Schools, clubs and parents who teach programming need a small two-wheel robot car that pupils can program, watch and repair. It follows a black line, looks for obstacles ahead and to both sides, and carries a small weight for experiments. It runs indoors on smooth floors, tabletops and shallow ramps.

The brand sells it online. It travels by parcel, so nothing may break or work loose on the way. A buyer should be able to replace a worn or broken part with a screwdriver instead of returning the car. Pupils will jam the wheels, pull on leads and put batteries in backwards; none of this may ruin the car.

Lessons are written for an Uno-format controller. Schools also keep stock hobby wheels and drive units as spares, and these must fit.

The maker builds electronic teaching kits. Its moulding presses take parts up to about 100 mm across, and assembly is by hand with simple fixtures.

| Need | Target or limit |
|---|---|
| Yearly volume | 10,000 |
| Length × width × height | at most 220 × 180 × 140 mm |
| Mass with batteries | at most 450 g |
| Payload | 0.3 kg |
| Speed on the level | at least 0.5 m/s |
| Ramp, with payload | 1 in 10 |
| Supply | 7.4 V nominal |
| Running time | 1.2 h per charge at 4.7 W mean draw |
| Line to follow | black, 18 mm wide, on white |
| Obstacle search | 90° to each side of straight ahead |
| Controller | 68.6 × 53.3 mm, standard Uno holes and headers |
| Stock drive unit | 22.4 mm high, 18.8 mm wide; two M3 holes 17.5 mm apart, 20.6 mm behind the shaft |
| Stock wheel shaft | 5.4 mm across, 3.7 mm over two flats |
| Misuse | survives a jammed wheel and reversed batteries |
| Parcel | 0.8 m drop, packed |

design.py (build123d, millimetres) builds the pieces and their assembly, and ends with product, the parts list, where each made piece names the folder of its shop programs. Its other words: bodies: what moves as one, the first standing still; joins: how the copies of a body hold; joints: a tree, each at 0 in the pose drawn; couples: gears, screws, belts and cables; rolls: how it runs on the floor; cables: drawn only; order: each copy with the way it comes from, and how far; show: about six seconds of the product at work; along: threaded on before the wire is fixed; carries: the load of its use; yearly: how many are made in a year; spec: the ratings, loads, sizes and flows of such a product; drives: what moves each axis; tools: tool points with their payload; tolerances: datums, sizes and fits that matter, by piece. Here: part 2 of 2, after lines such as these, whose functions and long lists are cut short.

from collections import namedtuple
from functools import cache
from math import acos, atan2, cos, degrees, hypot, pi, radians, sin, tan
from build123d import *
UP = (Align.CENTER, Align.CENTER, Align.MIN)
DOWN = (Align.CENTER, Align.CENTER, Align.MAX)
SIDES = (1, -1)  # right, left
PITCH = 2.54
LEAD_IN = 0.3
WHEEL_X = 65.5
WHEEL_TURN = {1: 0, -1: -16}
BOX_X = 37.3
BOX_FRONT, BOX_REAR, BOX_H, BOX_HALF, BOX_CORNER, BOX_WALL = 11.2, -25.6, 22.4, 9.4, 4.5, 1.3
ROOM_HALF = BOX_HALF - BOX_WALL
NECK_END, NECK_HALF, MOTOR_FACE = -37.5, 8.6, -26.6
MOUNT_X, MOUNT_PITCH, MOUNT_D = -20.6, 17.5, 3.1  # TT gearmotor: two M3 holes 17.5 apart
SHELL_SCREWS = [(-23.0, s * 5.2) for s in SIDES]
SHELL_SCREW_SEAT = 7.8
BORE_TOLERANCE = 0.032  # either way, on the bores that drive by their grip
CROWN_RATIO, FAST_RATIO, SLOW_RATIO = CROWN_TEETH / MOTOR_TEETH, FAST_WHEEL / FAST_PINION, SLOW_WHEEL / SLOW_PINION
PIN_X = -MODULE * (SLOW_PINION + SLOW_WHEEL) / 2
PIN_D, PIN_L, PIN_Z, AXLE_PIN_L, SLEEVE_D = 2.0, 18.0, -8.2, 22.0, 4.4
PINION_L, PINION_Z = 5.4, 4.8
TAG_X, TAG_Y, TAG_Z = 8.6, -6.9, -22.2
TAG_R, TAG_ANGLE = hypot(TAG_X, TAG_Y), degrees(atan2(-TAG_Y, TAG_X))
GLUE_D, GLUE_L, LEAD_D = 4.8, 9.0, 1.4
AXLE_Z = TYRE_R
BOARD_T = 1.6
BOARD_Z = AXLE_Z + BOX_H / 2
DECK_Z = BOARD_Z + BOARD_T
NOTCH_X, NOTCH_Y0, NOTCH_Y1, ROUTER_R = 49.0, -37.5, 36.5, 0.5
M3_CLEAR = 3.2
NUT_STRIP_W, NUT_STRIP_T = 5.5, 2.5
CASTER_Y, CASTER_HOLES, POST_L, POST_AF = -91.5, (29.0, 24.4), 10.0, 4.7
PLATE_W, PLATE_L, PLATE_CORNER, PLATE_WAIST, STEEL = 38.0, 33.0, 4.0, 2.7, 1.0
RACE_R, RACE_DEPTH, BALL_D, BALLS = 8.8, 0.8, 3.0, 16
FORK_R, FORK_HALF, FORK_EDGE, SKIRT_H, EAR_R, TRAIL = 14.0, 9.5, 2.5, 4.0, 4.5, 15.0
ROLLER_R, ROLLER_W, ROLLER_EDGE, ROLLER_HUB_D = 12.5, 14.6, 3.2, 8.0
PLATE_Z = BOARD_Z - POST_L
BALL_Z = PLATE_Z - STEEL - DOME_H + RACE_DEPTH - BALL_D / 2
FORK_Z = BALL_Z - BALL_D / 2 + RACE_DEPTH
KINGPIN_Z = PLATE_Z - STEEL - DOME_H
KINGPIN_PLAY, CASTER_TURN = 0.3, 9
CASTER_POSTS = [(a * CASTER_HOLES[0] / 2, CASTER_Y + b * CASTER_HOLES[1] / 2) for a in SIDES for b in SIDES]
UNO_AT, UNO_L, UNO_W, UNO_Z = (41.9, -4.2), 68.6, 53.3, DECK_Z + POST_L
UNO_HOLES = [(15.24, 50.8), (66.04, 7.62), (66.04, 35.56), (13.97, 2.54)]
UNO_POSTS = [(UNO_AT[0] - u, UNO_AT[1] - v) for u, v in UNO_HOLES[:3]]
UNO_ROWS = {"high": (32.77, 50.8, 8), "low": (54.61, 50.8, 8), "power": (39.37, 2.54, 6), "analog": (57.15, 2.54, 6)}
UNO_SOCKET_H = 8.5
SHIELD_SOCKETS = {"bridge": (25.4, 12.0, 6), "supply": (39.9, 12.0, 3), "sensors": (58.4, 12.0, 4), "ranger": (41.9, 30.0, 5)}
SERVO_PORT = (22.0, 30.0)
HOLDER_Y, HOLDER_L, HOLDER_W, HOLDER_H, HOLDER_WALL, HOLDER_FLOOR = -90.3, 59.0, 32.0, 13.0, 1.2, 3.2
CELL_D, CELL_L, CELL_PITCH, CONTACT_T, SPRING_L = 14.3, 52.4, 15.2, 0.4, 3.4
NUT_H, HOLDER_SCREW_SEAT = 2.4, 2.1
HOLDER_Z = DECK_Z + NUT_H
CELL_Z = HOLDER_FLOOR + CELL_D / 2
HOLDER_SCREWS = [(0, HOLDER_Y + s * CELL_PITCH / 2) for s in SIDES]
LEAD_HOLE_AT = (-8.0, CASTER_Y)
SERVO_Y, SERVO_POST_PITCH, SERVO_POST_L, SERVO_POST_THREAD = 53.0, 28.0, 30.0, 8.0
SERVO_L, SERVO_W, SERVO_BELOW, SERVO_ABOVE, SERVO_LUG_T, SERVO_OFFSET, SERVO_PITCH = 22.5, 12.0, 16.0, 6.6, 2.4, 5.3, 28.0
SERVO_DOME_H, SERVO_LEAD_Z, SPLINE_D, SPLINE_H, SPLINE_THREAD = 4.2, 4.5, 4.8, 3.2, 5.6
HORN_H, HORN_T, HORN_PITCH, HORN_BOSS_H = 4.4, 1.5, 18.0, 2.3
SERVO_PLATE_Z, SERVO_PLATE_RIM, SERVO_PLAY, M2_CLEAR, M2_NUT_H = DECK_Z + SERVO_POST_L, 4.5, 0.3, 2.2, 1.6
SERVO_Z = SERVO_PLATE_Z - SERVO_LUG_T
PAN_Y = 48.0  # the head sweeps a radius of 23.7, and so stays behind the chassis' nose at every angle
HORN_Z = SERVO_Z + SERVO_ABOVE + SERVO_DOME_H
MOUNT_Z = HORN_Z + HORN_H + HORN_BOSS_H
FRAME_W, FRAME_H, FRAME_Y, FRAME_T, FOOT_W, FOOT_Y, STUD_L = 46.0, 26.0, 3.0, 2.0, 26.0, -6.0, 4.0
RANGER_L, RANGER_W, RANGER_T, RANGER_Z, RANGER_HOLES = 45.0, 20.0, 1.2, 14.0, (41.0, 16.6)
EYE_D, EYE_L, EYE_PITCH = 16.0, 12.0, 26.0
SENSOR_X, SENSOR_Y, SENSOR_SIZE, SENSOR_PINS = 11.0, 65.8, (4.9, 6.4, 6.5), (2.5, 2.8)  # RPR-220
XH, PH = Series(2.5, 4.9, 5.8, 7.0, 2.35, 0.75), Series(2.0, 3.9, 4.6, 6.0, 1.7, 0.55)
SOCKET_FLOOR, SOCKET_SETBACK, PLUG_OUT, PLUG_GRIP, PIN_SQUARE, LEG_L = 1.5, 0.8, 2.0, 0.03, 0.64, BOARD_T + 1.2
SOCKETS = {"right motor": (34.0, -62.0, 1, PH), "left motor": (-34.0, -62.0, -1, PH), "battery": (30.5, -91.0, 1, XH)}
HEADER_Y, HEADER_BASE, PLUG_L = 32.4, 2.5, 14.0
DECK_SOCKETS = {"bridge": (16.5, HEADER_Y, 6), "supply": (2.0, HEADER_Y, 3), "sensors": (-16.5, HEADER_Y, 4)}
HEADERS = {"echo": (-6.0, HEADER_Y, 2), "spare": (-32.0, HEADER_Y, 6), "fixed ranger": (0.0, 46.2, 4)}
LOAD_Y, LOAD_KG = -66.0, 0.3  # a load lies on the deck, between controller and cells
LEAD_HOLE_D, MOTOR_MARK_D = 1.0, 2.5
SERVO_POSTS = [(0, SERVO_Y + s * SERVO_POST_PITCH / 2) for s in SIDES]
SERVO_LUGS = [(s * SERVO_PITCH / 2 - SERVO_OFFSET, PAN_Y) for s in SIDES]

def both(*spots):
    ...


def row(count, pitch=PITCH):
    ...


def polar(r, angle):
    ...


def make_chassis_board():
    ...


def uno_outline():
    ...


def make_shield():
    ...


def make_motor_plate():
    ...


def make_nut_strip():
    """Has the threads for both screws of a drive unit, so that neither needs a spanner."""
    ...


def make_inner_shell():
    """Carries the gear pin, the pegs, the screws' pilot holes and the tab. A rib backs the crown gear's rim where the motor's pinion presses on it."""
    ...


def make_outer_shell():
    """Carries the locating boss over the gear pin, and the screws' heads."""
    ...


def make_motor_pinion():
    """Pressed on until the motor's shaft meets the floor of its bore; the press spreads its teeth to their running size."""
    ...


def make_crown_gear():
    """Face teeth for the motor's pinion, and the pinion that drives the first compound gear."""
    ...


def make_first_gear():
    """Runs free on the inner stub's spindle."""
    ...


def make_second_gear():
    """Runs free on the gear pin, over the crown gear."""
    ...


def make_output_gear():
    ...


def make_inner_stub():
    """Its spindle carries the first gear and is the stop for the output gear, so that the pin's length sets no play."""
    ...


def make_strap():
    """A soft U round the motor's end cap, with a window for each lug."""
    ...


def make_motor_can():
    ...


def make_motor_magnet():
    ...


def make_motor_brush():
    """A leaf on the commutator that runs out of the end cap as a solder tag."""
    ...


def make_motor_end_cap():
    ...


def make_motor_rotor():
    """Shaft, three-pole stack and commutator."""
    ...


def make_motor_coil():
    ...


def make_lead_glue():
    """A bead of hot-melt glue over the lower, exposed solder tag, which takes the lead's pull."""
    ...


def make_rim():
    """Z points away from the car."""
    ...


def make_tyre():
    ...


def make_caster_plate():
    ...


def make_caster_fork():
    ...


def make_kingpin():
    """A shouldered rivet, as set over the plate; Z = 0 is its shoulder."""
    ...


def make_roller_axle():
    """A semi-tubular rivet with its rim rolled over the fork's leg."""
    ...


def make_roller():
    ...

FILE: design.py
# ---------------------------------------------------------------- sensor head

def servo_plate_outline():
    """The servo hangs across the car under this plate, so that its lead leaves sideways, clear of both posts."""
    (right, _), (left, _) = SERVO_LUGS
    (_, front), (_, rear) = SERVO_POSTS
    rim, shoulder = SERVO_PLATE_RIM, PAN_Y + SERVO_W / 2 + SERVO_PLATE_RIM
    with BuildSketch() as outline:
        Polygon((right + rim, rear - rim), (right + rim, shoulder), (rim, front + rim), (-rim, front + rim), (left - rim, shoulder), (left - rim, rear - rim), align=None)
        fillet(outline.vertices(), rim)
        with Locations((-SERVO_OFFSET, PAN_Y)):
            RectangleRounded(SERVO_L + SERVO_PLAY, SERVO_W + SERVO_PLAY, ROUTER_R, mode=Mode.SUBTRACT)
    return outline.sketch


def make_servo_plate():
    with BuildPart() as plate:
        extrude(servo_plate_outline(), BOARD_T)
        for d, spots in ((M3_CLEAR, SERVO_POSTS), (M2_CLEAR, SERVO_LUGS)):
            with Locations(spots):
                Hole(d / 2)
    return plate.part


RANGER_STUDS = [(a * RANGER_HOLES[0] / 2, RANGER_Z + b * RANGER_HOLES[1] / 2) for a in SIDES for b in SIDES]
PILOT_D = 1.36  # for 1.7 tapping screws
HORN_SCREW_WAY = 4.6


def make_ranger_mount():
    """A frame with two eyes on a foot that is screwed to the servo's horn."""
    back = Plane.XZ.offset(-FRAME_Y)
    with BuildPart() as mount:
        with BuildSketch(back):
            with Locations((0, FRAME_H / 2)):
                RectangleRounded(FRAME_W, FRAME_H, 3.5)
            with Locations(both((EYE_PITCH / 2, RANGER_Z))):
                Circle(EYE_D / 2 + 0.4, mode=Mode.SUBTRACT)
        extrude(amount=-FRAME_T)
        for y, narrower in ((FRAME_Y, -0.15), (FOOT_Y, 0.15)):
            with BuildSketch(Plane.XZ.offset(-y)):
                Rectangle(FOOT_W - 4 * narrower, FRAME_T - narrower, align=(Align.CENTER, Align.MIN))
        loft()
        with BuildSketch(back):
            with Locations(RANGER_STUDS):
                Circle(1.9)
        extrude(amount=STUD_L, taper=1)
        with BuildSketch(back.offset(STUD_L)):
            with Locations(RANGER_STUDS):
                Circle(PILOT_D / 2)
        extrude(amount=-STUD_L - 0.8, mode=Mode.SUBTRACT)
        with GridLocations(HORN_PITCH, 0, 2, 1):
            Cone(2.0, 2.1, HORN_BOSS_H, align=DOWN)
            Cylinder(PILOT_D / 2, 2 * (HORN_BOSS_H + FRAME_T), mode=Mode.SUBTRACT)
        Cylinder(HORN_SCREW_WAY / 2, 2 * FRAME_T + 1, mode=Mode.SUBTRACT)
    return mount.part


def make_servo():
    """Z = 0 is the underside of its lugs; its lead leaves the end toward +Y."""
    with BuildPart() as servo:
        with Locations((0, 0, -SERVO_BELOW)):
            Box(SERVO_W, SERVO_L, SERVO_BELOW + SERVO_ABOVE, align=UP)
        fillet(servo.edges().filter_by(Axis.Z), 0.8)
        Box(SERVO_W, SERVO_PITCH + 4.4, SERVO_LUG_T, align=UP)
        with Locations((0, SERVO_OFFSET, SERVO_ABOVE)):
            Cylinder(5.8, SERVO_DOME_H, align=UP)
        with Locations((0, SERVO_OFFSET - 6, SERVO_ABOVE)):
            Cylinder(2.8, SERVO_DOME_H, align=UP)
        with Locations((0, SERVO_OFFSET, SERVO_ABOVE + SERVO_DOME_H)):
            Hole(SPLINE_D / 2 + 0.05, 4.0)
        with GridLocations(0, SERVO_PITCH, 1, 2):
            Hole(M2_CLEAR / 2)
    return servo.part


def make_servo_shaft():
    """Z = 0 is the top of the servo's case."""
    with BuildPart() as shaft:
        with Locations((0, 0, SPLINE_H)):
            Cylinder(SPLINE_D / 2, SPLINE_H + 3.9, align=DOWN)
            Hole(1.0, SPLINE_THREAD)
    return shaft.part


def make_servo_horn():
    with BuildPart() as horn:
        with BuildSketch(Plane.XY.offset(HORN_H)):
            SlotOverall(HORN_PITCH + 14, 5.5)
        extrude(amount=-HORN_T)
        with Locations((0, 0, HORN_H)):
            Cylinder(3.5, HORN_H - 0.4, align=DOWN)
            Hole(1.1)
        with GridLocations(HORN_PITCH, 0, 2, 1):
            Hole(1.0)
        Cylinder((SPLINE_D - PLUG_GRIP) / 2, SPLINE_H, align=UP, mode=Mode.SUBTRACT)
    return horn.part


def make_ranger_board():
    """Z = 0 is the face with the transducers."""
    with BuildPart() as board:
        Box(RANGER_L, RANGER_W, RANGER_T, align=DOWN)
        with GridLocations(*RANGER_HOLES, 2, 2):
            Hole(1.0)
        with Locations([(x, RANGER_HOLES[1] / 2) for x in row(4, XH.pitch)]):
            Hole(LEAD_HOLE_D / 2)
        with Locations([(x, -1, -RANGER_T) for x in row(3, 13)]):
            Box(4, 8.6, 1.5, align=DOWN)
        with Locations((0, -RANGER_W / 2 + 3, 0)):
            Box(9, 3.6, 3.2, align=UP)
    return board.part


def make_transducer():
    with BuildPart() as eye:
        Cylinder(EYE_D / 2, EYE_L, align=UP)
        fillet(eye.edges().group_by(Axis.Z)[-1], 0.6)
        with Locations((0, 0, EYE_L)):
            Hole(EYE_D / 2 - 1.7, 1.5)
    return eye.part


# ---------------------------------------------------------------- electrical parts (bought)

def make_floor_sensor():
    """Stands on Z = 0 and looks along +Z."""
    with BuildPart() as sensor:
        Box(*SENSOR_SIZE, align=UP)
        with Locations([(0, y, SENSOR_SIZE[2]) for y in row(2, SENSOR_PINS[1])]):
            Hole(1.15, 1.0)
        with Locations([(0, y, SENSOR_SIZE[2] - 1.2) for y in row(2, SENSOR_PINS[1])]):
            Sphere(1.0)
        with GridLocations(*SENSOR_PINS, 2, 2):
            Box(0.5, 0.5, LEG_L, align=DOWN)
    return sensor.part


def housing(series, count):
    """Length of a socket, the middle of its depth, and the places of its two keyways."""
    length = (count - 1) * series.pitch + series.ends
    return length, series.key - series.depth / 2, row(2, length - 2 * series.wall - series.pitch)


def make_socket(series, count, lying=False, legs=LEG_L):
    """Z = 0 is its back, and the keyways are in the wall toward +Y; the legs of a lying one are bent toward -Y."""
    length, middle, keys = housing(series, count)
    with BuildPart() as socket:
        with Locations((0, middle, 0)):
            Box(length, series.depth, series.height, align=UP)
        with Locations((0, middle, SOCKET_FLOOR)):
            Box(length - 2 * series.wall, series.depth - 2 * series.wall, series.height, align=UP, mode=Mode.SUBTRACT)
        with Locations([(x, series.key, series.height / 2) for x in keys]):
            Box(0.4 * series.pitch, 3 * series.wall, series.height, align=UP, mode=Mode.SUBTRACT)
        with GridLocations(series.pitch, 0, count, 1):
            Box(PIN_SQUARE, PIN_SQUARE, SOCKET_SETBACK + PIN_SQUARE / 2 if lying else legs, align=DOWN)
        if lying:
            with Locations([(x, 0, -SOCKET_SETBACK) for x in row(count, series.pitch)]):
                Box(PIN_SQUARE, series.depth - series.key + legs, PIN_SQUARE, align=(Align.CENTER, Align.MAX, Align.CENTER))
    return socket.part


def make_plug(series, count):
    """As it sits in its socket."""
    length, middle, keys = housing(series, count)
    top = series.height + PLUG_OUT
    with BuildPart() as plug:
        with Locations((0, middle, SOCKET_FLOOR)):
            Box(length - 2 * series.wall + PLUG_GRIP, series.depth - 2 * series.wall, top - SOCKET_FLOOR, align=UP)
        chamfer(plug.edges().group_by(Axis.Z)[0], LEAD_IN)
        with Locations((0, middle + series.wall / 2, top)):
            Box(length, series.depth - series.wall, 0.8, align=DOWN)
        with Locations([(x, series.key - series.wall / 2, top) for x in keys]):
            Box(0.4 * series.pitch - 0.2, series.wall, top - series.height / 2 - 0.3, align=DOWN)
        with Locations([(x, middle, top) for x in row(count, series.pitch)]):
            Box(series.pitch - 0.5, 2.2, 1, align=DOWN, mode=Mode.SUBTRACT)
    return plug.part


def make_pin_header(count):
    with BuildPart() as header:
        Box(count * PITCH, PITCH - 0.04, HEADER_BASE, align=UP)
        with Locations([(x, 0, -LEG_L) for x in row(count)]):
            Box(PIN_SQUARE, PIN_SQUARE, LEG_L + HEADER_BASE + 6, align=UP)
    return header.part


def make_jumper_plug(count):
    """A crimp housing with sockets at 2.54 pitch."""
    with BuildPart() as plug:
        Box(count * PITCH - 0.04, PITCH - 0.04, PLUG_L, align=UP)
        with GridLocations(PITCH, 0, count, 1):
            Box(PIN_SQUARE - PLUG_GRIP, PIN_SQUARE - PLUG_GRIP, 6.5, align=UP, mode=Mode.SUBTRACT)
        with Locations([(x, 0, PLUG_L) for x in row(count)]):
            Box(1.7, 1.7, 1, align=DOWN, mode=Mode.SUBTRACT)
    return plug.part


def make_controller():
    """Z = 0 is its underside."""
    with BuildPart() as board:
        extrude(uno_outline(), BOARD_T)
        with Locations(UNO_HOLES):
            Hole(M3_CLEAR / 2)
    return board.part


def make_controller_socket(count):
    with BuildPart() as socket:
        Box(count * PITCH, PITCH - 0.04, UNO_SOCKET_H, align=UP)
        with Locations([(x, 0, UNO_SOCKET_H) for x in row(count)]):
            Box(PIN_SQUARE - PLUG_GRIP, PIN_SQUARE - PLUG_GRIP, 6.5, align=DOWN, mode=Mode.SUBTRACT)
    return socket.part


def make_controller_chip():
    """ATmega328P in a 28-pin socket."""
    with BuildPart() as chip:
        Box(35.5, 10.0, 3.5, align=UP)
        Box(34.8, 6.6, 7.5, align=UP)
        with GridLocations(PITCH, 3 * PITCH, 14, 2):
            Box(1.2, 1.1, 5.8, align=UP)
    return chip.part


def make_usb_socket():
    """USB type B, mouth toward -X."""
    with BuildPart() as socket:
        Box(16.2, 12.0, 10.7, align=UP)
        with BuildSketch(Plane.YZ.offset(-8.1)) as mouth:
            with Locations((0, 5.5)):
                Rectangle(8.5, 7.8)
                chamfer(mouth.vertices().group_by(Axis.Y)[-1], 1.4)
                Rectangle(5.6, 3.2, mode=Mode.SUBTRACT)
        extrude(amount=9, mode=Mode.SUBTRACT)
    return socket.part


def make_power_jack():
    """5.5 x 2.1 barrel jack, mouth toward -X."""
    with BuildPart() as jack:
        Box(14, 9, 6.5, align=UP)
        with Locations((-5.25, 0, 0)):
            Box(3.5, 9, 10.7, align=UP)
        with Locations((0, 0, 6.5)):
            Cylinder(4, 14, rotation=(0, 90, 0))
        with BuildSketch(Plane.YZ.offset(-7)):
            with Locations((0, 6.5)):
                Circle(3.1)
                Circle(1.0, mode=Mode.SUBTRACT)
        extrude(amount=10, mode=Mode.SUBTRACT)
    return jack.part


def make_controller_capacitor():
    with BuildPart() as can:
        Box(6.6, 6.6, 1.0, align=UP)
        Cylinder(3.15, 5.6, align=UP)
        fillet(can.edges().group_by(Axis.Z)[-1], 0.4)
    return can.part


def make_cell_holder():
    inside = HOLDER_L - 2 * HOLDER_WALL
    with BuildPart() as holder:
        Box(HOLDER_L, HOLDER_W, HOLDER_H, align=UP)
        fillet(holder.edges().filter_by(Axis.Z), 1.2)
        with Locations([(0, y, HOLDER_FLOOR) for y in row(2, CELL_PITCH)]):
            Box(inside, CELL_D - 0.7, HOLDER_H, align=UP, mode=Mode.SUBTRACT)  # the walls close a little over the cells
        with Locations([(0, y, HOLDER_SCREW_SEAT) for y in row(2, CELL_PITCH)]):
            CounterSinkHole(M3_CLEAR / 2, 3.4, counter_sink_angle=90)
        with Locations([(0, y, CELL_Z) for y in row(2, CELL_PITCH)]):
            Cylinder(CELL_D / 2 - 0.01, inside, rotation=(0, 90, 0), mode=Mode.SUBTRACT)
            Cylinder(1.2, HOLDER_L, rotation=(0, 90, 0), mode=Mode.SUBTRACT)
        with BuildSketch(Plane.XZ):  # low side walls with a finger gap
            with Locations((0, HOLDER_H)):
                Trapezoid(HOLDER_L - 10, 3, 30, rotation=180)
                Trapezoid(22, 9, 55, rotation=180)
        extrude(amount=HOLDER_W, both=True, mode=Mode.SUBTRACT)
    return holder.part


def make_cell_contact():
    """An eyelet through the holder's end wall; Z = 0 is the wall's inner face."""
    with BuildPart() as contact:
        Cylinder(3.5, CONTACT_T, align=UP)
        Cylinder(1.2, HOLDER_WALL, align=DOWN)
        with Locations((0, 0, -HOLDER_WALL)):
            Cylinder(2.2, CONTACT_T, align=DOWN)
    return contact.part


def make_cell_spring():
    """A conical contact spring on its eyelet, pressed from 9 long to its fitted length."""
    with BuildPart() as spring:
        with Locations((0, 0, CONTACT_T)):
            Cone(3.5, 2.3, SPRING_L, align=UP)
            Cone(2.9, 1.7, SPRING_L, align=UP, mode=Mode.SUBTRACT)
        add(make_cell_contact())
    return spring.part


def make_cell():
    with BuildPart() as cell:
        Cylinder(CELL_D / 2, CELL_L - 1.2, align=UP)
        chamfer(cell.edges().filter_by(GeomType.CIRCLE), 0.4)
        Cylinder(2.55, CELL_L, align=UP)
    return cell.part


# ---------------------------------------------------------------- standard parts

def make_pan_screw(d, length, tapping=False):
    head_d, head_h = {3: (5.6, 2.4), 2: (4.0, 1.6), 1.7: (3.2, 1.4)}[d]
    with BuildPart() as screw:
        Cylinder(head_d / 2, head_h, align=UP)
        fillet(screw.edges().group_by(Axis.Z)[-1], head_h * 0.55)
        Cylinder(d / 2, length, align=DOWN)
        if tapping:
            chamfer(screw.edges().group_by(Axis.Z)[0], d * 0.4)
        else:
            chamfer(screw.edges().group_by(Axis.Z)[0], d * 0.12)
        with Locations((0, 0, head_h)), PolarLocations(0, 2, angular_range=180):
            Box(d, d * 0.22, head_h * 0.55, align=DOWN, mode=Mode.SUBTRACT)
    return screw.part


def make_countersunk_screw():
    with BuildPart() as screw:
        Cone(1.5, 3.36, 1.86, align=DOWN)
        Cylinder(1.5, 10, align=DOWN)
        with BuildSketch():
            RegularPolygon(1.0, 6, major_radius=False)
        extrude(amount=-1.3, mode=Mode.SUBTRACT)
    return screw.part


def make_nut(d, flats, height):
    with BuildPart() as nut:
        Cylinder(flats * 0.58, height, align=UP)
        chamfer(nut.edges().filter_by(GeomType.CIRCLE), flats * 0.07)
        with BuildSketch():
            RegularPolygon(flats / 2, 6, major_radius=False)
            Circle(d / 2, mode=Mode.SUBTRACT)
        extrude(amount=height, mode=Mode.INTERSECT)
    return nut.part


def make_standoff(length, thread_depth):
    with BuildPart() as post:
        with BuildSketch():
            RegularPolygon(POST_AF / 2, 6, major_radius=False, rotation=30)
        extrude(amount=length)
        with Locations(Rot(180, 0, 0), Pos(0, 0, length)):
            Hole(1.5, thread_depth)
    return post.part


def make_pin(length):
    with BuildPart() as pin:
        Cylinder(PIN_D / 2, length, align=UP)
        chamfer(pin.edges().filter_by(GeomType.CIRCLE), LEAD_IN)
    return pin.part


def make_ball():
    with BuildPart() as ball:
        Sphere(BALL_D / 2)
    return ball.part


# ---------------------------------------------------------------- places

HEADING, FLIP = Rot(0, 0, 180), Rot(180, 0, 0)
BOX = {s: Plane((s * BOX_X, 0, AXLE_Z), x_dir=(0, 1, 0), z_dir=(s, 0, 0)).location for s in SIDES}
MOTOR = {s: BOX[s] * Plane((MOTOR_FACE, 0, 0), x_dir=(0, 1, 0), z_dir=(1, 0, 0)).location for s in SIDES}
OUTPUT = {s: BOX[s] * Rot(0, 0, WHEEL_TURN[s]) for s in SIDES}
SECOND = {s: BOX[s] * Pos(PIN_X, 0, 0) * Rot(0, 0, -SLOW_RATIO * WHEEL_TURN[s]) for s in SIDES}
FIRST = {s: BOX[s] * Rot(0, 0, SLOW_RATIO**2 * WHEEL_TURN[s]) for s in SIDES}
CROWN = {s: BOX[s] * Pos(PIN_X, 0, 0) * Rot(0, 0, -FAST_RATIO * SLOW_RATIO**2 * WHEEL_TURN[s]) for s in SIDES}
ROTOR = {s: MOTOR[s] * Rot(0, 0, CROWN_RATIO * FAST_RATIO * SLOW_RATIO**2 * WHEEL_TURN[s]) for s in SIDES}
WHEEL = {s: OUTPUT[s] * Pos(0, 0, WHEEL_X - BOX_X) for s in SIDES}
SWIVEL = Pos(0, CASTER_Y) * Rot(0, 0, CASTER_TURN)
ROLLER = SWIVEL * Pos(0, TRAIL, ROLLER_R) * Rot(0, 90, 0)
SOCKET = {name: Plane((x - s * SOCKET_SETBACK, y, BOARD_Z - series.depth + series.key), x_dir=(0, s, 0), z_dir=(-s, 0, 0)).location for name, (x, y, s, series) in SOCKETS.items()}
DECK = {name: Pos(x, y, DECK_Z) for name, (x, y, _) in (DECK_SOCKETS | HEADERS).items()}
UNO = Pos(*UNO_AT, UNO_Z) * Rot(0, 0, 180)
UNO_TOP = UNO * Pos(0, 0, BOARD_T)
UNO_ROW = {name: UNO_TOP * Pos(u, v) for name, (u, v, _) in UNO_ROWS.items()}
SERVO_AT = Pos(-SERVO_OFFSET, PAN_Y, SERVO_Z) * Rot(0, 0, -90)
HEAD = Pos(0, PAN_Y, MOUNT_Z)
RANGER = HEAD * Pos(0, FRAME_Y - STUD_L, RANGER_Z) * Rot(-90, 0, 0)
BAY = {s: Plane((-s * (HOLDER_L / 2 - HOLDER_WALL), HOLDER_Y + s * CELL_PITCH / 2, HOLDER_Z + CELL_Z), z_dir=(s, 0, 0)).location for s in SIDES}
BAY_END = Pos(0, 0, HOLDER_L - 2 * HOLDER_WALL) * FLIP

RANGER_SOCKET = RANGER * Pos(0, RANGER_HOLES[1] / 2, -RANGER_T) * Rot(0, 180, 0)  # from left to right: ground, echo, trigger, 5 V
STACK = Pos(0, 0, UNO_SOCKET_H + HEADER_BASE)
SHIELD_TOP = UNO_TOP * STACK * Pos(0, 0, BOARD_T)
PORT = {name: SHIELD_TOP * Pos(u, v) * Rot(0, 0, 180) for name, (u, v, _) in SHIELD_SOCKETS.items()}
SERVO_HEADER = SHIELD_TOP * Pos(*SERVO_PORT)
SERVO_PLUG = SERVO_HEADER * Pos(0, 0, HEADER_BASE)
# The upright sockets, by their number of ways: each lead has a width of its own, and fits one way round
UPRIGHT = {6: [DECK["bridge"], PORT["bridge"]], 5: [PORT["ranger"]], 4: [DECK["sensors"], PORT["sensors"]], 3: [DECK["supply"], PORT["supply"]]}


if __name__ == "__main__":
    plate, inner_shell, outer_shell, strap = make_motor_plate(), make_inner_shell(), make_outer_shell(), make_strap()
    pinion, crown, first, second = make_motor_pinion(), make_crown_gear(), make_first_gear(), make_second_gear()
    output, inner_stub, gear_pin, output_pin = make_output_gear(), make_inner_stub(), make_pin(PIN_L), make_pin(AXLE_PIN_L)
    can, magnet, end_cap, brush = make_motor_can(), make_motor_magnet(), make_motor_end_cap(), make_motor_brush()
    rotor, coil, glue, rim, tyre = make_motor_rotor(), make_motor_coil(), make_lead_glue(), make_rim(), make_tyre()
    screw, long_screw, nut, standoff = make_pan_screw(3, 6), make_pan_screw(3, 30), make_nut(3, 5.5, NUT_H), make_standoff(POST_L, POST_L)
    shell_screw, small_screw, servo_screw = make_pan_screw(1.7, 14, True), make_pan_screw(1.7, 5, True), make_pan_screw(2, 6)
    ball, sensor, post, servo_nut = make_ball(), make_floor_sensor(), make_standoff(SERVO_POST_L, SERVO_POST_THREAD), make_nut(2, 4.0, M2_NUT_H)
    motor_socket, motor_plug = make_socket(PH, 2, lying=True), make_plug(PH, 2)
    cell, contact, spring, flat_screw = make_cell(), make_cell_contact(), make_cell_spring(), make_countersunk_screw()
    eye, capacitor = make_transducer(), make_controller_capacitor()
    socket, plug = ({n: make(XH, n) for n in UPRIGHT} for make in (make_socket, make_plug))
    port_socket, legs = ({n: make(n) for n in (6, 8)} for make in (make_controller_socket, make_pin_header))
    mounts, nut_strip = [(s, y) for s in SIDES for y in row(2, MOUNT_PITCH)], make_nut_strip()

    assembly = Compound(children=[
        Pos(0, 0, BOARD_Z) * make_chassis_board(),  # Chassis board-1
        *[Plane((x, MOUNT_X, DECK_Z), x_dir=(0, 1, 0), z_dir=(1, 0, 0)).location * plate for s in SIDES for x in (s * BOX_X + BOX_HALF, s * BOX_X - BOX_HALF - BOARD_T)],  # Motor plate
        *[BOX[s] * FLIP * inner_shell for s in SIDES],  # Inner shell
        *[BOX[s] * outer_shell for s in SIDES],  # Outer shell
        *[BOX[s] * strap for s in SIDES],  # Motor strap
        *[BOX[s] * Pos(x, y, SHELL_SCREW_SEAT) * shell_screw for s in SIDES for x, y in SHELL_SCREWS],  # Shell screw
        *[BOX[s] * Pos(PIN_X, 0, PIN_Z) * gear_pin for s in SIDES],  # Gear pin
        *[OUTPUT[s] * Pos(0, 0, -AXLE_PIN_L / 2) * output_pin for s in SIDES],  # Output pin
        *[OUTPUT[s] * output for s in SIDES],  # Output gear
        *[OUTPUT[s] * FLIP * inner_stub for s in SIDES],  # Inner stub
        *[SECOND[s] * second for s in SIDES],  # Second gear
        *[FIRST[s] * first for s in SIDES],  # First gear
        *[CROWN[s] * crown for s in SIDES],  # Crown gear
        *[ROTOR[s] * Pos(0, 0, PINION_Z) * pinion for s in SIDES],  # Motor pinion
        *[MOTOR[s] * can for s in SIDES],  # Motor can
        *[MOTOR[s] * Rot(0, 0, a) * magnet for s in SIDES for a in (0, 180)],  # Motor magnet
        *[MOTOR[s] * end_cap for s in SIDES],  # Motor end cap
        *[MOTOR[s] * Pos(0, 0, TAG_Z) * Rot(0, a, 0) * Pos(0, 0, -TAG_Z) * brush for s in SIDES for a in (0, 180)],  # Motor brush
        *[MOTOR[s] * Rot(0, 0, 270 - s * (90 - TAG_ANGLE)) * glue for s in SIDES],  # Lead glue
        *[ROTOR[s] * rotor for s in SIDES],  # Motor rotor
        *[ROTOR[s] * Rot(0, 0, a) * coil for s in SIDES for a in (0, 120, 240)],  # Motor coil
        *[WHEEL[s] * rim for s in SIDES],  # Rim
        *[WHEEL[s] * tyre for s in SIDES],  # Tyre
        *[BOX[s] * Pos(MOUNT_X, y, BOX_HALF + BOARD_T) * long_screw for s, y in mounts],  # Motor screw
        *[BOX[s] * Pos(MOUNT_X, 0, -BOX_HALF - BOARD_T - NUT_STRIP_T) * nut_strip for s in SIDES],  # Nut strip
        Pos(0, CASTER_Y, PLATE_Z) * make_caster_plate(),  # Caster plate-1
        *[Pos(0, CASTER_Y, BALL_Z) * place * ball for place in PolarLocations(RACE_R, BALLS)],  # Caster ball
        SWIVEL * Pos(0, 0, FORK_Z) * make_caster_fork(),  # Caster fork-1
        Pos(0, CASTER_Y, KINGPIN_Z) * make_kingpin(),  # Kingpin-1
        ROLLER * make_roller(),  # Caster roller-1
        ROLLER * make_roller_axle(),  # Roller axle-1
        *[Pos(x, y, PLATE_Z) * standoff for x, y in CASTER_POSTS],  # Standoff
        *[Pos(x, y, DECK_Z) * standoff for x, y in UNO_POSTS],  # Standoff
        *[Pos(x, y, PLATE_Z - STEEL) * FLIP * screw for x, y in CASTER_POSTS],  # Screw
        *[Pos(x, y, DECK_Z) * screw for x, y in CASTER_POSTS],  # Screw
        *[Pos(x, y, BOARD_Z) * FLIP * screw for x, y in UNO_POSTS + SERVO_POSTS],  # Screw
        *[Pos(x, y, UNO_Z + BOARD_T) * screw for x, y in UNO_POSTS],  # Screw
        *[Pos(x, y, BOARD_Z) * FLIP * sensor for x, y in both((SENSOR_X, SENSOR_Y))],  # Floor sensor
        *[SOCKET[name] * motor_socket for name in ("right motor", "left motor")],  # Motor socket
        *[SOCKET[name] * motor_plug for name in ("right motor", "left motor")],  # Motor plug
        SOCKET["battery"] * make_socket(XH, 2, lying=True),  # Socket-1
        SOCKET["battery"] * make_plug(XH, 2),  # Plug-1
        DECK["spare"] * make_pin_header(6),  # Six-pin header-1
        DECK["fixed ranger"] * make_pin_header(4),  # Four-pin header-1
        DECK["echo"] * make_pin_header(2),  # Two-pin header-1
        UNO * make_controller(),  # Controller-1
        *[UNO_ROW[name] * port_socket[8] for name in ("high", "low")],  # Controller socket
        *[UNO_ROW[name] * port_socket[6] for name in ("power", "analog")],  # Controller short socket
        UNO_TOP * Pos(46.3, 16.4) * make_controller_chip(),  # Controller chip-1
        UNO_TOP * Pos(1.9, 38.1) * make_usb_socket(),  # Controller USB socket-1
        UNO_TOP * Pos(5.2, 9.0) * make_power_jack(),  # Controller jack-1
        *[UNO_TOP * Pos(u, 9.0) * capacitor for u in (17.5, 24.7)],  # Controller capacitor
        UNO_TOP * STACK * make_shield(),  # Shield-1
        *[UNO_ROW[name] * STACK * FLIP * legs[8] for name in ("high", "low")],  # Shield legs
        *[UNO_ROW[name] * STACK * FLIP * legs[6] for name in ("power", "analog")],  # Shield short legs
        SERVO_HEADER * make_pin_header(3),  # Servo header-1
        Pos(0, HOLDER_Y, HOLDER_Z) * make_cell_holder(),  # Cell holder-1
        *[BAY[s] * BAY_END * contact for s in SIDES],  # Cell contact
        *[BAY[s] * spring for s in SIDES],  # Cell spring
        *[BAY[s] * Pos(0, 0, CONTACT_T + SPRING_L) * cell for s in SIDES],  # Cell
        *[Pos(x, y, HOLDER_Z + HOLDER_SCREW_SEAT) * flat_screw for x, y in HOLDER_SCREWS],  # Holder screw
        *[Pos(x, y, z) * nut for z in (DECK_Z, BOARD_Z - NUT_H) for x, y in HOLDER_SCREWS],  # Nut
        *[Pos(x, y, DECK_Z) * post for x, y in SERVO_POSTS],  # Servo post
        Pos(0, 0, SERVO_PLATE_Z) * make_servo_plate(),  # Servo plate-1
        *[Pos(x, y, SERVO_PLATE_Z + BOARD_T) * screw for x, y in SERVO_POSTS],  # Screw
        SERVO_AT * make_servo(),  # Servo-1
        *[Pos(x, y, SERVO_PLATE_Z + BOARD_T) * servo_screw for x, y in SERVO_LUGS],  # Servo screw
        *[Pos(x, y, SERVO_Z - M2_NUT_H) * servo_nut for x, y in SERVO_LUGS],  # Servo nut
        Pos(0, PAN_Y, HORN_Z) * make_servo_shaft(),  # Servo shaft-1
        Pos(0, PAN_Y, HORN_Z) * make_servo_horn(),  # Servo horn-1
        Pos(0, PAN_Y, HORN_Z + HORN_H) * servo_screw,  # Servo screw-3
        HEAD * make_ranger_mount(),  # Ranger mount-1
        *[HEAD * Pos(x, 0, -HORN_BOSS_H - HORN_T) * FLIP * small_screw for x in row(2, HORN_PITCH)],  # Head screw
        RANGER * make_ranger_board(),  # Ranger-1
        *[RANGER * Pos(x, 0) * eye for x in row(2, EYE_PITCH)],  # Ranger transducer
        RANGER_SOCKET * make_socket(XH, 4, legs=RANGER_T),  # Ranger header-1
        *[RANGER * Pos(x, z - RANGER_Z, -RANGER_T) * FLIP * small_screw for x, z in RANGER_STUDS],  # Head screw
        *[place * socket[6] for place in UPRIGHT[6]],  # Six-way socket
        *[place * socket[5] for place in UPRIGHT[5]],  # Five-way socket
        *[place * socket[4] for place in UPRIGHT[4]],  # Four-way socket
        *[place * socket[3] for place in UPRIGHT[3]],  # Three-way socket
        *[place * plug[6] for place in UPRIGHT[6]],  # Six-way plug
        *[place * plug[5] for place in UPRIGHT[5]],  # Five-way plug
        *[place * plug[4] for place in (*UPRIGHT[4], RANGER_SOCKET)],  # Four-way plug
        *[place * plug[3] for place in UPRIGHT[3]],  # Three-way plug
        SERVO_PLUG * make_jumper_plug(3),  # Servo plug-1
    ])
    assembly.move(HEADING)


# ---------------------------------------------------------------- product

def copies(name, *numbers):
    return [f"{name}-{n}" for n in numbers]


def at(place, x=0.0, y=0.0, z=0.0):
    return [round(v, 3) for v in (place * Pos(x, y, z)).position]


def world(point):
    """A point or direction of the car's frame, in the product's."""
    return at(HEADING, *point)


def lead(colour, start, leaves, points, end, arrives, d=LEAD_D, end_body="frame"):
    """A wire from one terminal to another, by way of these points."""
    path = [start, *points, end]
    ways = [leaves, *([round(q - p, 2) for p, q in zip(a, b)] for a, b in zip(path, path[2:])), arrives]
    bodies = ["frame"] * (len(path) - 1) + [end_body]
    return {"d": d, "finish": f"{colour} plastic", "through": [[body, world(p), world(way)] for body, p, way in zip(bodies, path, ways)]}


def ways(place, count, series=XH):
    """The wire entries of a keyed plug, from left to right, or from tail to nose."""
    return sorted(at(place, x, housing(series, count)[1], series.height + PLUG_OUT - 1) for x in row(count, series.pitch))


def plug_entry(name, y):
    """Where a wire enters one of the plugs under the chassis; y is 1 for the way nearer the nose."""
    return ways(SOCKET[name], 2, SOCKETS[name][3])[y > 0]


def jumpers(name, colours, rise, d=1.2):
    """A ribbon from a socket of the chassis to the shield."""
    for colour, a, b in zip(colours, ways(DECK[name], len(colours)), ways(PORT[name], len(colours))):
        if colour is None:  # an empty way
            continue
        arch = [[round(p + (q - p) * share, 2) for p, q in zip(a[:2], b)] + [b[2] + rise * height] for share, height in ((0.2, -0.4), (0.68, 1))]
        yield lead(colour, a, (0, 0, 1), arch, b, (0, 0, -1), d=d)

def cables():
    tag = lambda s, z: [s * (BOX_X + TAG_Y), MOTOR_FACE + TAG_Z, AXLE_Z + z * TAG_X]
    under = lambda *points: [(x, y, BOARD_Z - depth) for x, y, depth in points]
    over = lambda dx, *points: [(x + dx, y, DECK_Z + height) for x, y, height in points]
    terminal = lambda place: at(place, z=-HOLDER_WALL - CONTACT_T)
    past_glue = lambda s: at(Pos(*tag(s, -1)), y=2 - GLUE_L)
    yield lead("red", tag(1, 1), (-1, 0, 0), under((20, -53, 2), (10.5, -57, 2), (1, -62, 2), (-3, -69, 1.6), (3, -73.5, 1.6), (11, -68.5, 2.2)), plug_entry("right motor", -1), (1, 0.2, 0))
    yield lead("black", tag(1, -1), (0, -1, 0), [past_glue(1), *under((27, -58, 18), (20, -55.5, 14), (11.5, -54.3, 11), (4.5, -59.5, 9), (5, -65.5, 7), (12, -64.5, 5))],
               plug_entry("right motor", 1), (1, 0.1, 0))
    yield lead("red", tag(-1, -1), (0, -1, 0), [past_glue(-1), *under((-27, -58.5, 18), (-20, -57, 14), (-10.5, -55, 9), (-2.5, -60, 8), (-0.5, -66, 7), (-5.5, -70.5, 5.5), (-13, -66.5, 4))],
               plug_entry("left motor", -1), (-1, 0.1, 0))
    yield lead("black", tag(-1, 1), (1, 0, 0), under((-20, -50, 3), (-10, -52.5, 4), (-4, -58, 5), (-8, -63.5, 4)), plug_entry("left motor", 1), (-1, 0, 0))
    for colour, start, y in (("red", terminal(BAY[-1] * BAY_END), -1), ("black", terminal(BAY[1]), 1)):
        lane = CASTER_Y + y * 0.9
        path = [*over(0, (-36, (start[1] + lane) / 2, 6.5), (-29, lane, 1.2), (-14, lane, 1.2), (LEAD_HOLE_AT[0] - 1.5, lane, 0.6)),
                *under((LEAD_HOLE_AT[0] + 1.5, lane, 0.8), (-1, lane, 2.8), (8, lane, 3))]
        yield lead(colour, start, (-1, 0, 0), path, plug_entry("battery", y), (1, 0, 0))
    yield lead("grey", terminal(BAY[1] * BAY_END), (0.3, -1, 0), [], terminal(BAY[-1]), (-0.3, -1, 0), d=0.6)
    yield from jumpers("bridge", ("black", "blue", "green", "yellow", "white", "grey"), 13)
    yield from jumpers("sensors", ("green", "yellow", "orange", "brown"), 13)
    yield from jumpers("supply", ("black", None, "red"), 13, d=LEAD_D)
    for colour, dx, bow, pin in zip(("orange", "red", "brown"), row(3, 1.3), (7, 0, 0), row(3)):
        start = at(SERVO_AT, -dx, SERVO_L / 2, SERVO_LEAD_Z - SERVO_BELOW)
        path = over(dx, (16 - dx, PAN_Y + dx, start[2] - DECK_Z), (31, 33, 22), (37, 6, 29), (42 + bow, -18, 32 + bow / 3), (46.5, -29, 32), (47, -36 - dx, 34), (40, -37 - 2 * dx, 46), (28, -35 - 2 * dx, 52 + dx))
        yield lead(colour, start, (1, 0, 0), path, at(SERVO_PLUG, -pin, 0, PLUG_L - 1), (0, 0, -1), d=1.2)
    for colour, dx, start, end in zip(("black", "yellow", "green", "red"), row(4, 1.3), ways(PORT["ranger"], 5), ways(RANGER_SOCKET, 4)):
        yield lead(colour, start, (0, 0, 1), over(dx, (0, -28, 62), (0, -4, 79), (0, 17, 63)), end, (0, 1, 0), d=1.2, end_body="sensor head")


def made(folder, material, finish, **more):
    return {"folder": folder, "material": material, "finish": finish, **more}


def bought(name, finish, material, grams, **more):
    return {"bought": name, "finish": finish, "material": material, "grams": grams, **more}


def thread(d, pitch, z0, z1, y=0):
    return {"male": False, "d": d, "pitch": pitch, "from": [0, y, z0], "to": [0, y, z1]}


YELLOW, WHITE, BLACK = "#f7dc12 plastic", "#f2f0e8 plastic", "#17171a plastic"
DC_MOTOR, SERVO = "brushed DC motor 130, 6 V, 9600 rpm", "SG90 micro servo 5 V with potentiometer"
CONTROLLER, RANGER_UNIT = "Arduino Uno compatible controller module, ATmega328P, 5 V", "HC-SR04 ultrasonic range sensor module 5 V, with XH socket"
HOLDER, CASTER = "battery holder 2 x AA with spring contacts and leads", "swivel castor 1 inch, ball race, PP wheel, plate 38 x 33"
WAYS = {6: "Six", 5: "Five", 4: "Four", 3: "Three", 2: "Two"}
GEAR_BODIES = (("second gear", "Second gear", PIN_X), ("first gear", "First gear", 0), ("crown gear", "Crown gear", PIN_X))
TRAINS = (("right", 1, 1), ("left", -1, 2))  # side, its sign, the number of its copies


def motor_parts(n):
    return [*copies("Motor can", n), *copies("Motor end cap", n), *copies("Motor rotor", n), *copies("Motor magnet", 2 * n - 1, 2 * n),
            *copies("Motor brush", 2 * n - 1, 2 * n), *copies("Motor coil", 3 * n - 2, 3 * n - 1, 3 * n)]


def put(names, way=None, travel=30, **more):
    return {"put": names, **({"from": world(way), "travel": travel} if way else {}), **more}


def gearmotor_steps(side, s, n):
    """The output is pressed together outside the box; crown and second gear are slid into mesh with it in a nest, and the train is lowered in as one.

    No mesh is entered under a press or unseen. Teeth, pins and journals are greased before the outer shell goes on.
    """
    out, behind = (s, 0, 0), (0, -1, 0)
    return [
        {"group": f"{side} motor", "steps": [put(motor_parts(n)), put([f"Motor pinion-{n}"], (0, 1, 0), 10)]},
        {"group": f"{side} train", "steps": [
            put([f"Inner stub-{n}"]), *(put([f"{name}-{n}"], out, 20) for name in ("Output pin", "First gear", "Output gear")),
            *(put([f"{name}-{n}"], behind, 10) for name in ("Crown gear", "Second gear"))]},
        {"group": f"{side} gearmotor", "steps": [
            put([f"Inner shell-{n}"]), put([f"Gear pin-{n}"], out, 25), put([f"@{side} train"], out, 25), put([f"@{side} motor"], behind, 25), put([f"Outer shell-{n}"], out, 25),
            put(copies("Shell screw", 2 * n - 1, 2 * n), out, 20), put([f"Motor strap-{n}"], behind, 30), put([f"Lead glue-{n}"], in_place="poured")]},
        put([f"@{side} gearmotor"], BELOW, 35), put([f"Nut strip-{n}"], (-s, 0, -1), 15), put(copies("Motor screw", 2 * n - 1, 2 * n), out, 35),
    ]


def wheel_steps(side, s, n):
    return [{"group": f"{side} wheel set", "steps": [put([f"Rim-{n}"]), put([f"Tyre-{n}"], (s, 0, 0), 30)]}, put([f"@{side} wheel set"], (s, 0, 0), 20)]


ABOVE, BELOW = (0, 0, 1), (0, 0, -1)
CHASSIS_HEADERS = ["Six-pin header-1", "Four-pin header-1", "Two-pin header-1", "Six-way socket-1", "Four-way socket-1", "Three-way socket-1"]
UNDER_CHASSIS = [*copies("Floor sensor", 1, 2), *copies("Motor socket", 1, 2), "Socket-1"]
CASTER_PARTS = ["Caster plate-1", *copies("Caster ball", *range(1, BALLS + 1)), "Caster fork-1", "Kingpin-1", "Caster roller-1", "Roller axle-1"]
CONTROLLER_SOCKETS = [*copies("Controller socket", 1, 2), *copies("Controller short socket", 1, 2)]
CONTROLLER_PARTS = ["Controller-1", *CONTROLLER_SOCKETS, "Controller chip-1", "Controller USB socket-1", "Controller jack-1", *copies("Controller capacitor", 1, 2)]
RANGER_PARTS = ["Ranger-1", *copies("Ranger transducer", 1, 2), "Ranger header-1"]
SHIELD_LEGS = dict(zip([*copies("Shield legs", 1, 2), *copies("Shield short legs", 1, 2)], CONTROLLER_SOCKETS))
ON_SHIELD = ["Six-way socket-2", "Five-way socket-1", "Four-way socket-2", "Three-way socket-2", "Servo header-1"]
PLUGGED = {**{f"{word}-way plug-{n}": f"{word}-way socket-{n}" for word in ("Six", "Four", "Three") for n in (1, 2)}, "Five-way plug-1": "Five-way socket-1",
           "Servo plug-1": "Servo header-1"}

product = {
    "name": "Two-wheel smart robot car",
    "yearly": 10000,
    "pieces": {
        "Chassis board": made("chassis_board", "FR4", BLACK),
        "Motor plate": made("motor_plate", "FR4", BLACK),
        "Inner shell": made("inner_shell", "ABS", YELLOW),
        "Outer shell": made("outer_shell", "ABS", YELLOW),
        "Motor strap": made("motor_strap", "TPU", "clear"),
        "Motor pinion": made("motor_pinion", "acetal (POM)", WHITE),
        "Crown gear": made("crown_gear", "PA6", WHITE),
        "First gear": made("first_gear", "acetal (POM)", WHITE),
        "Second gear": made("second_gear", "PA6", WHITE),
        "Output gear": made("output_gear", "acetal (POM)", WHITE),
        "Inner stub": made("inner_stub", "PA6", WHITE),
        "Rim": made("rim", "ABS", YELLOW),
        "Tyre": made("tyre", "rubber NR", "black rubber"),
        "Shield": made("shield", "FR4", "#101f5a plastic"),
        "Servo plate": made("servo_plate", "FR4", BLACK),
        "Ranger mount": made("ranger_mount", "ABS", BLACK),
        "Nut strip": made("nut_strip", "steel", "zinc steel", threads=[thread(3, 0.5, 0, NUT_STRIP_T, y) for y in row(2, MOUNT_PITCH)]),
        "Gear pin": {"bought": "ISO2338 2x18"},
        "Output pin": bought("hardened dowel pin ISO 8734, 2 x 22", "steel", "bearing steel 100Cr6", 0.54),
        "Shell screw": {"bought": "TAPPING 1.7x14"},
        "Head screw": {"bought": "TAPPING 1.7x5"},
        "Motor screw": {"bought": "ISO7045 M3x30"},
        "Screw": {"bought": "ISO7045 M3x6"},
        "Servo screw": {"bought": "ISO7045 M2x6"},
        "Holder screw": {"bought": "ISO10642 M3x10"},
        "Nut": {"bought": "ISO4032 M3"},
        "Servo nut": {"bought": "ISO4032 M2"},
        "Caster plate": bought(CASTER, "zinc steel", "steel", 8.5),
        "Caster fork": bought(CASTER, "zinc steel", "steel", 9.3),
        "Kingpin": bought(CASTER, "zinc steel", "steel", 2.4),
        "Roller axle": bought(CASTER, "zinc steel", "steel", 2.2),
        "Caster roller": bought(CASTER, "#e9ebec plastic", "PP", 5.7),
        "Caster ball": bought(CASTER, "chrome", "steel", 0.11),
        "Standoff": bought("hexagon brass spacer M3 x 10, female-female", "brass", "brass", 1.0, threads=[thread(3, 0.5, 0, POST_L)]),
        "Servo post": bought("hexagon brass spacer M3 x 30, female-female", "brass", "brass", 3.9,
                             threads=[thread(3, 0.5, 0, SERVO_POST_THREAD), thread(3, 0.5, SERVO_POST_L, SERVO_POST_L - SERVO_POST_THREAD)]),
        "Motor can": bought(DC_MOTOR, "zinc steel", "steel", 6.5),
        "Motor magnet": bought(DC_MOTOR, "dark grey paint", "ferrite", 1.8),
        "Motor end cap": bought(DC_MOTOR, "#dedac4 plastic", "PA6", 1.1),
        "Motor brush": bought(DC_MOTOR, "brass", "phosphor bronze", 0.1),
        "Motor rotor": bought(DC_MOTOR, "steel", "steel", 4.5),
        "Motor coil": bought(DC_MOTOR, "copper", "copper", 0.5),
        "Lead glue": bought("hot-melt glue, EVA resin", "#e9e4d6 plastic", "EVA resin", 0.1),
        "Floor sensor": bought("RPR-220 reflective infrared sensor", BLACK, "PC", 0.3),
        "Socket": bought("XH-2AW right-angle socket, 2 pins, 2.5 pitch", WHITE, "PA6", 0.3),
        "Plug": bought("XH plug, 2 ways, 2.5 pitch", WHITE, "PA6", 0.2),
        "Motor socket": bought("PH-2AW right-angle socket, 2 pins, 2.0 pitch", WHITE, "PA6", 0.2),
        "Motor plug": bought("PH plug, 2 ways, 2.0 pitch", WHITE, "PA6", 0.1),
        **{f"{WAYS[n]}-way socket": bought(f"XH-{n}A upright socket, {n} pins, 2.5 pitch", WHITE, "PA6", 0.1 * n + 0.1) for n in (6, 5, 4, 3)},
        **{f"{WAYS[n]}-way plug": bought(f"XH plug, {n} ways, 2.5 pitch", WHITE, "PA6", 0.1 * n) for n in (6, 5, 4, 3)},
        **{f"{WAYS[n]}-pin header": bought(f"pin header 1 x {n}, 2.54 pitch", BLACK, "PBT", 0.07 * n) for n in (6, 4, 2)},
        "Servo header": bought("pin header 1 x 3, 2.54 pitch", BLACK, "PBT", 0.2),
        "Servo plug": bought("jumper plug 1 x 3, female, 2.54 pitch", BLACK, "PA6", 0.4),
        "Controller": bought(CONTROLLER, "#14357a plastic", "FR4", 13),
        "Controller socket": bought(CONTROLLER, BLACK, "PBT", 0.7),
        "Controller short socket": bought(CONTROLLER, BLACK, "PBT", 0.5),
        "Controller chip": bought(CONTROLLER, BLACK, "epoxy", 3.5),
        "Controller USB socket": bought(CONTROLLER, "steel", "steel", 3.3),
        "Controller jack": bought(CONTROLLER, BLACK, "PBT", 1.4),
        "Controller capacitor": bought(CONTROLLER, "aluminium", "aluminium", 0.3),
        "Shield legs": bought("pin header 1 x 8, 2.54 pitch", BLACK, "PBT", 0.56),
        "Shield short legs": bought("pin header 1 x 6, 2.54 pitch", BLACK, "PBT", 0.42),
        "Cell holder": bought(HOLDER, BLACK, "PP", 7),
        "Cell contact": bought(HOLDER, "steel", "steel", 0.2),
        "Cell spring": bought(HOLDER, "steel", "spring steel", 0.5, flexible=True),
        "Cell": bought("protected high-rate lithium-ion cell 14500 (AA size), 3.7 V 0.8 Ah, 4 A continuous", "#2b62b8 plastic", "steel", 20),
        "Servo": bought(SERVO, "#2447c8 plastic", "ABS", 8.3),
        "Servo shaft": bought(SERVO, WHITE, "acetal (POM)", 0.3, threads=[thread(2, 0.4, SPLINE_H, SPLINE_H - SPLINE_THREAD)]),
        "Servo horn": bought("two-arm servo horn for the SG90 spline", WHITE, "PA6", 0.4),
        "Ranger": bought(RANGER_UNIT, "#1c5aa6 plastic", "FR4", 3.8),
        "Ranger transducer": bought(RANGER_UNIT, "aluminium", "aluminium", 2.2),
        "Ranger header": bought(RANGER_UNIT, WHITE, "PA6", 0.5),
    },
    "bodies": {
        "frame": ["Chassis board-1"],
        **{f"{side} wheel": [f"{name}-{n}" for name in ("Output gear", "Output pin", "Inner stub", "Rim", "Tyre")] for side, _, n in TRAINS},
        **{f"{side} {body}": [f"{name}-{n}"] for side, _, n in TRAINS for body, name, _ in GEAR_BODIES},
        **{f"{side} rotor": [f"Motor rotor-{n}", f"Motor pinion-{n}", *copies("Motor coil", 3 * n - 2, 3 * n - 1, 3 * n)] for side, _, n in TRAINS},
        "caster fork": ["Caster fork-1", "Roller axle-1"],
        "caster roller": ["Caster roller-1"],
        "sensor head": ["Servo shaft-1", "Servo horn-1", "Servo screw-3", "Ranger mount-1", *RANGER_PARTS, *copies("Head screw", *range(1, 7)), "Four-way plug-3"],
    },
    "joins": [
        # The gear pin and both stubs are also shut in by the shells. Two flats carry the wheel's torque.
        *([f"{a}-{n}", f"{b}-{n}", "press"] for n in (1, 2) for a, b in (
            ("Gear pin", "Inner shell"), ("Output pin", "Inner stub"), ("Output pin", "Output gear"), ("Motor pinion", "Motor rotor"), ("Rim", "Output gear"))),
        *([f"{a}-{n}", f"{b}-{n}", "snap"] for n in (1, 2) for a, b in (("Tyre", "Rim"), ("Motor strap", "Inner shell"), ("Motor strap", "Outer shell"))),
        *([f"Lead glue-{n}", f"Motor end cap-{n}", "glue"] for n in (1, 2)),
        ["Servo horn-1", "Servo shaft-1", "press"],  # a spline
        ["Kingpin-1", "Caster plate-1", "stake"],
        ["Roller axle-1", "Caster fork-1", "stake"],
        *([name, "Chassis board-1", "solder"] for name in (*UNDER_CHASSIS, *CHASSIS_HEADERS)),
        *([name, "Shield-1", "solder"] for name in (*SHIELD_LEGS, *ON_SHIELD)),
        ["Plug-1", "Socket-1", "press"],
        *([f"Motor plug-{n}", f"Motor socket-{n}", "press"] for n in (1, 2)),
        *([plug, seat, "press"] for plug, seat in (PLUGGED | SHIELD_LEGS).items()),
        ["Four-way plug-3", "Ranger header-1", "press"],
        *([name, "Ranger-1", "solder"] for name in RANGER_PARTS[1:]),
        *([name, "Cell holder-1", "snap"] for name in copies("Cell", 1, 2)),
    ],
    "joints": [
        *({"name": f"{side} {body}", "type": "hinge", "on": "frame", "moves": f"{side} {body}", "at": world((s * BOX_X, y, AXLE_Z)), "axis": world((1, 0, 0))}
          for side, s, _ in TRAINS for body, _, y in (("wheel", "", 0), *GEAR_BODIES)),
        *({"name": f"{side} rotor", "type": "hinge", "on": "frame", "moves": f"{side} rotor", "at": at(HEADING * MOTOR[s]), "axis": world((0, 1, 0))} for side, s, _ in TRAINS),
        {"name": "caster swivel", "type": "hinge", "on": "frame", "moves": "caster fork", "at": world((0, CASTER_Y, FORK_Z)), "axis": [0, 0, 1]},
        {"name": "caster roller", "type": "hinge", "on": "caster fork", "moves": "caster roller", "at": at(HEADING * ROLLER), "axis": [*polar(-1, CASTER_TURN), 0]},
        {"name": "sensor pan", "type": "hinge", "on": "frame", "moves": "sensor head", "at": world((0, PAN_Y, HORN_Z)), "axis": [0, 0, 1], "range": [-90, 90]},
    ],
    "couples": [
        {"follows": f"{side} {follower}", "drive": f"{side} {driver}", "ratio": ratio, "between": [f"{a}-{n}", f"{b}-{n}"]}
        for side, s, n in TRAINS for follower, driver, ratio, a, b in (
            ("second gear", "wheel", -SLOW_RATIO, "Second gear", "Output gear"), ("first gear", "second gear", -SLOW_RATIO, "First gear", "Second gear"),
            ("crown gear", "first gear", -FAST_RATIO, "Crown gear", "First gear"), ("rotor", "crown gear", -s * CROWN_RATIO, "Motor pinion", "Crown gear"))
    ],
    "drives": [
        *({"joint": f"{side} wheel", "by": [f"Motor can-{n}", f"Motor rotor-{n}"], "rated": 0.025, "peak": 0.08, "speed": 1200} for side, _, n in TRAINS),
        {"joint": "sensor pan", "by": ["Servo-1", "Servo shaft-1"], "rated": 0.05, "peak": 0.16, "speed": 600},
    ],
    "rolls": {"along": world((0, 1, 0)), "wheels": [["right wheel", "Tyre-1"], ["left wheel", "Tyre-2"], ["caster roller", "Caster roller-1"]]},
    # Rails: two protected cells (4 A) give 7.4 V, 8.4 V when full, through the battery plug (3 A), a 2 A resettable fuse and two MOSFETs back to back,
    #   which also block reversed cells. The car takes 0.7 A running, and 3 A for the moment in which both motors and the servo start.
    #   The power switch carries only the MOSFETs' gate current. It is the only stop, and cuts both rails:
    #   6.5 V, 3 A, from a step-down converter feeds two MOSFET bridges (DRV8837, 1.8 A), which drive one motor each by the red and black leads.
    #     A motor sees 6.3 V at 0.25 A running, and 5.9 V at 1.07 A stalled, when its bridge loses 0.3 W; a resettable fuse in its lead holds 0.5 A and cuts off a jammed one.
    #   5 V, 3 A, from a second converter feeds the comparator, the floor and side sensors and, by the three-way lead (middle way empty), the shield with servo and ranger:
    #     0.25 A standing, 0.9 A with the servo held. A diode on the shield passes it on to the controller, so that a USB cable feeds the controller alone.
    #   The controller commands the bridges by the six-way lead, reads the sensors by the four-way lead, and has the servo and the ranger on leads of their own.
    #   The servo's plug has its plus in the middle and bears being turned round; all other plugs are keyed. The three bare headers on the chassis are spare.
    "cables": list(cables()),
    "order": [
        put(["Chassis board-1"]),
        put(CHASSIS_HEADERS, ABOVE, 10),
        put(UNDER_CHASSIS, BELOW, 10),
        put([*copies("Standoff", 5, 6, 7), *copies("Servo post", 1, 2)], ABOVE, 10),
        put(copies("Screw", *range(9, 14)), BELOW, 10),
        put(copies("Motor plate", 1, 2, 3, 4), ABOVE, 30),
        *(step for train in TRAINS for step in gearmotor_steps(*train)),
        put(copies("Standoff", 1, 2, 3, 4), BELOW, 10),
        put(copies("Screw", 5, 6, 7, 8), ABOVE, 10),
        {"group": "holder", "steps": [put(["Cell holder-1", *copies("Cell contact", 1, 2), *copies("Cell spring", 1, 2)]),
                                      put(copies("Holder screw", 1, 2), ABOVE, 25), put(copies("Nut", 1, 2), BELOW, 10)]},
        put(["@holder"], ABOVE, 20),
        put(copies("Nut", 3, 4), BELOW, 10),
        put(["Motor plug-1", "Plug-1"], (-1, 0, 0), 7),
        put(["Motor plug-2"], (1, 0, 0), 7),
        put(CASTER_PARTS, BELOW, 20),
        put(copies("Screw", 1, 2, 4), BELOW, 40),
        {"put": ["Screw-3"], "path": [[0, 0, -8], world((-20, 0, 0))]},
        put(CONTROLLER_PARTS, ABOVE, 20),
        put(copies("Screw", 14, 15, 16), ABOVE, 15),
        {"group": "shield", "steps": [put(["Shield-1"]), put(list(SHIELD_LEGS), BELOW, 10), put(ON_SHIELD, ABOVE, 10)]},
        put(["@shield"], ABOVE, 15),
        {"group": "pan", "steps": [put(["Servo plate-1"]), put(["Servo-1", "Servo shaft-1"], BELOW, 20), put(copies("Servo nut", 1, 2), BELOW, 20), put(copies("Servo screw", 1, 2), ABOVE, 10)]},
        put(["@pan"], ABOVE, 25),
        put(copies("Screw", 17, 18), ABOVE, 15),
        {"group": "head", "steps": [put(["Ranger mount-1"]), put(["Servo horn-1"], BELOW, 10), put(copies("Head screw", 1, 2), BELOW, 10)]},
        put(["@head"], ABOVE, 10),
        put(["Servo screw-3"], ABOVE, 15),
        put(RANGER_PARTS, (0, -1, 0), 20),
        put(copies("Head screw", 3, 4, 5, 6), (0, -1, 0), 10),
        put(["Four-way plug-3"], (0, -1, 0), 10),
        put(list(PLUGGED), ABOVE, 10),
        *(step for train in TRAINS for step in wheel_steps(*train)),
        put(copies("Cell", 1, 2), ABOVE, 20),
    ],
    "show": [
        {"move": {"roll": -120, "caster swivel": -CASTER_TURN}, "seconds": 1.2},
        {"move": {"sensor pan": 90}, "seconds": 0.6},
        {"move": {"sensor pan": -90}, "seconds": 1.0},
        {"move": {"sensor pan": 0}, "seconds": 0.5},
        {"move": {"roll": -50, "caster swivel": 180 - CASTER_TURN}, "seconds": 0.8},
        {"move": {"roll": 250}, "seconds": 1.9},
    ],
    "tolerances": {name: {"features": [{"at": [0, 0, z], "size": [-BORE_TOLERANCE, BORE_TOLERANCE]}]}
                   for name, z in (("Motor pinion", PINION_L / 2), ("Output gear", ROOM_HALF), ("Inner stub", ROOM_HALF))},
    "carries": [{"on": ["Chassis board-1"], "newtons": 3}],
    "tools": [{"on": "Chassis board-1", "at": world((0, LOAD_Y, DECK_Z)), "payload_kg": LOAD_KG}],
    "spec": {"grams": 378, "volts": 7.4, "watts": 4.7, "run_hours": 1.2},
}
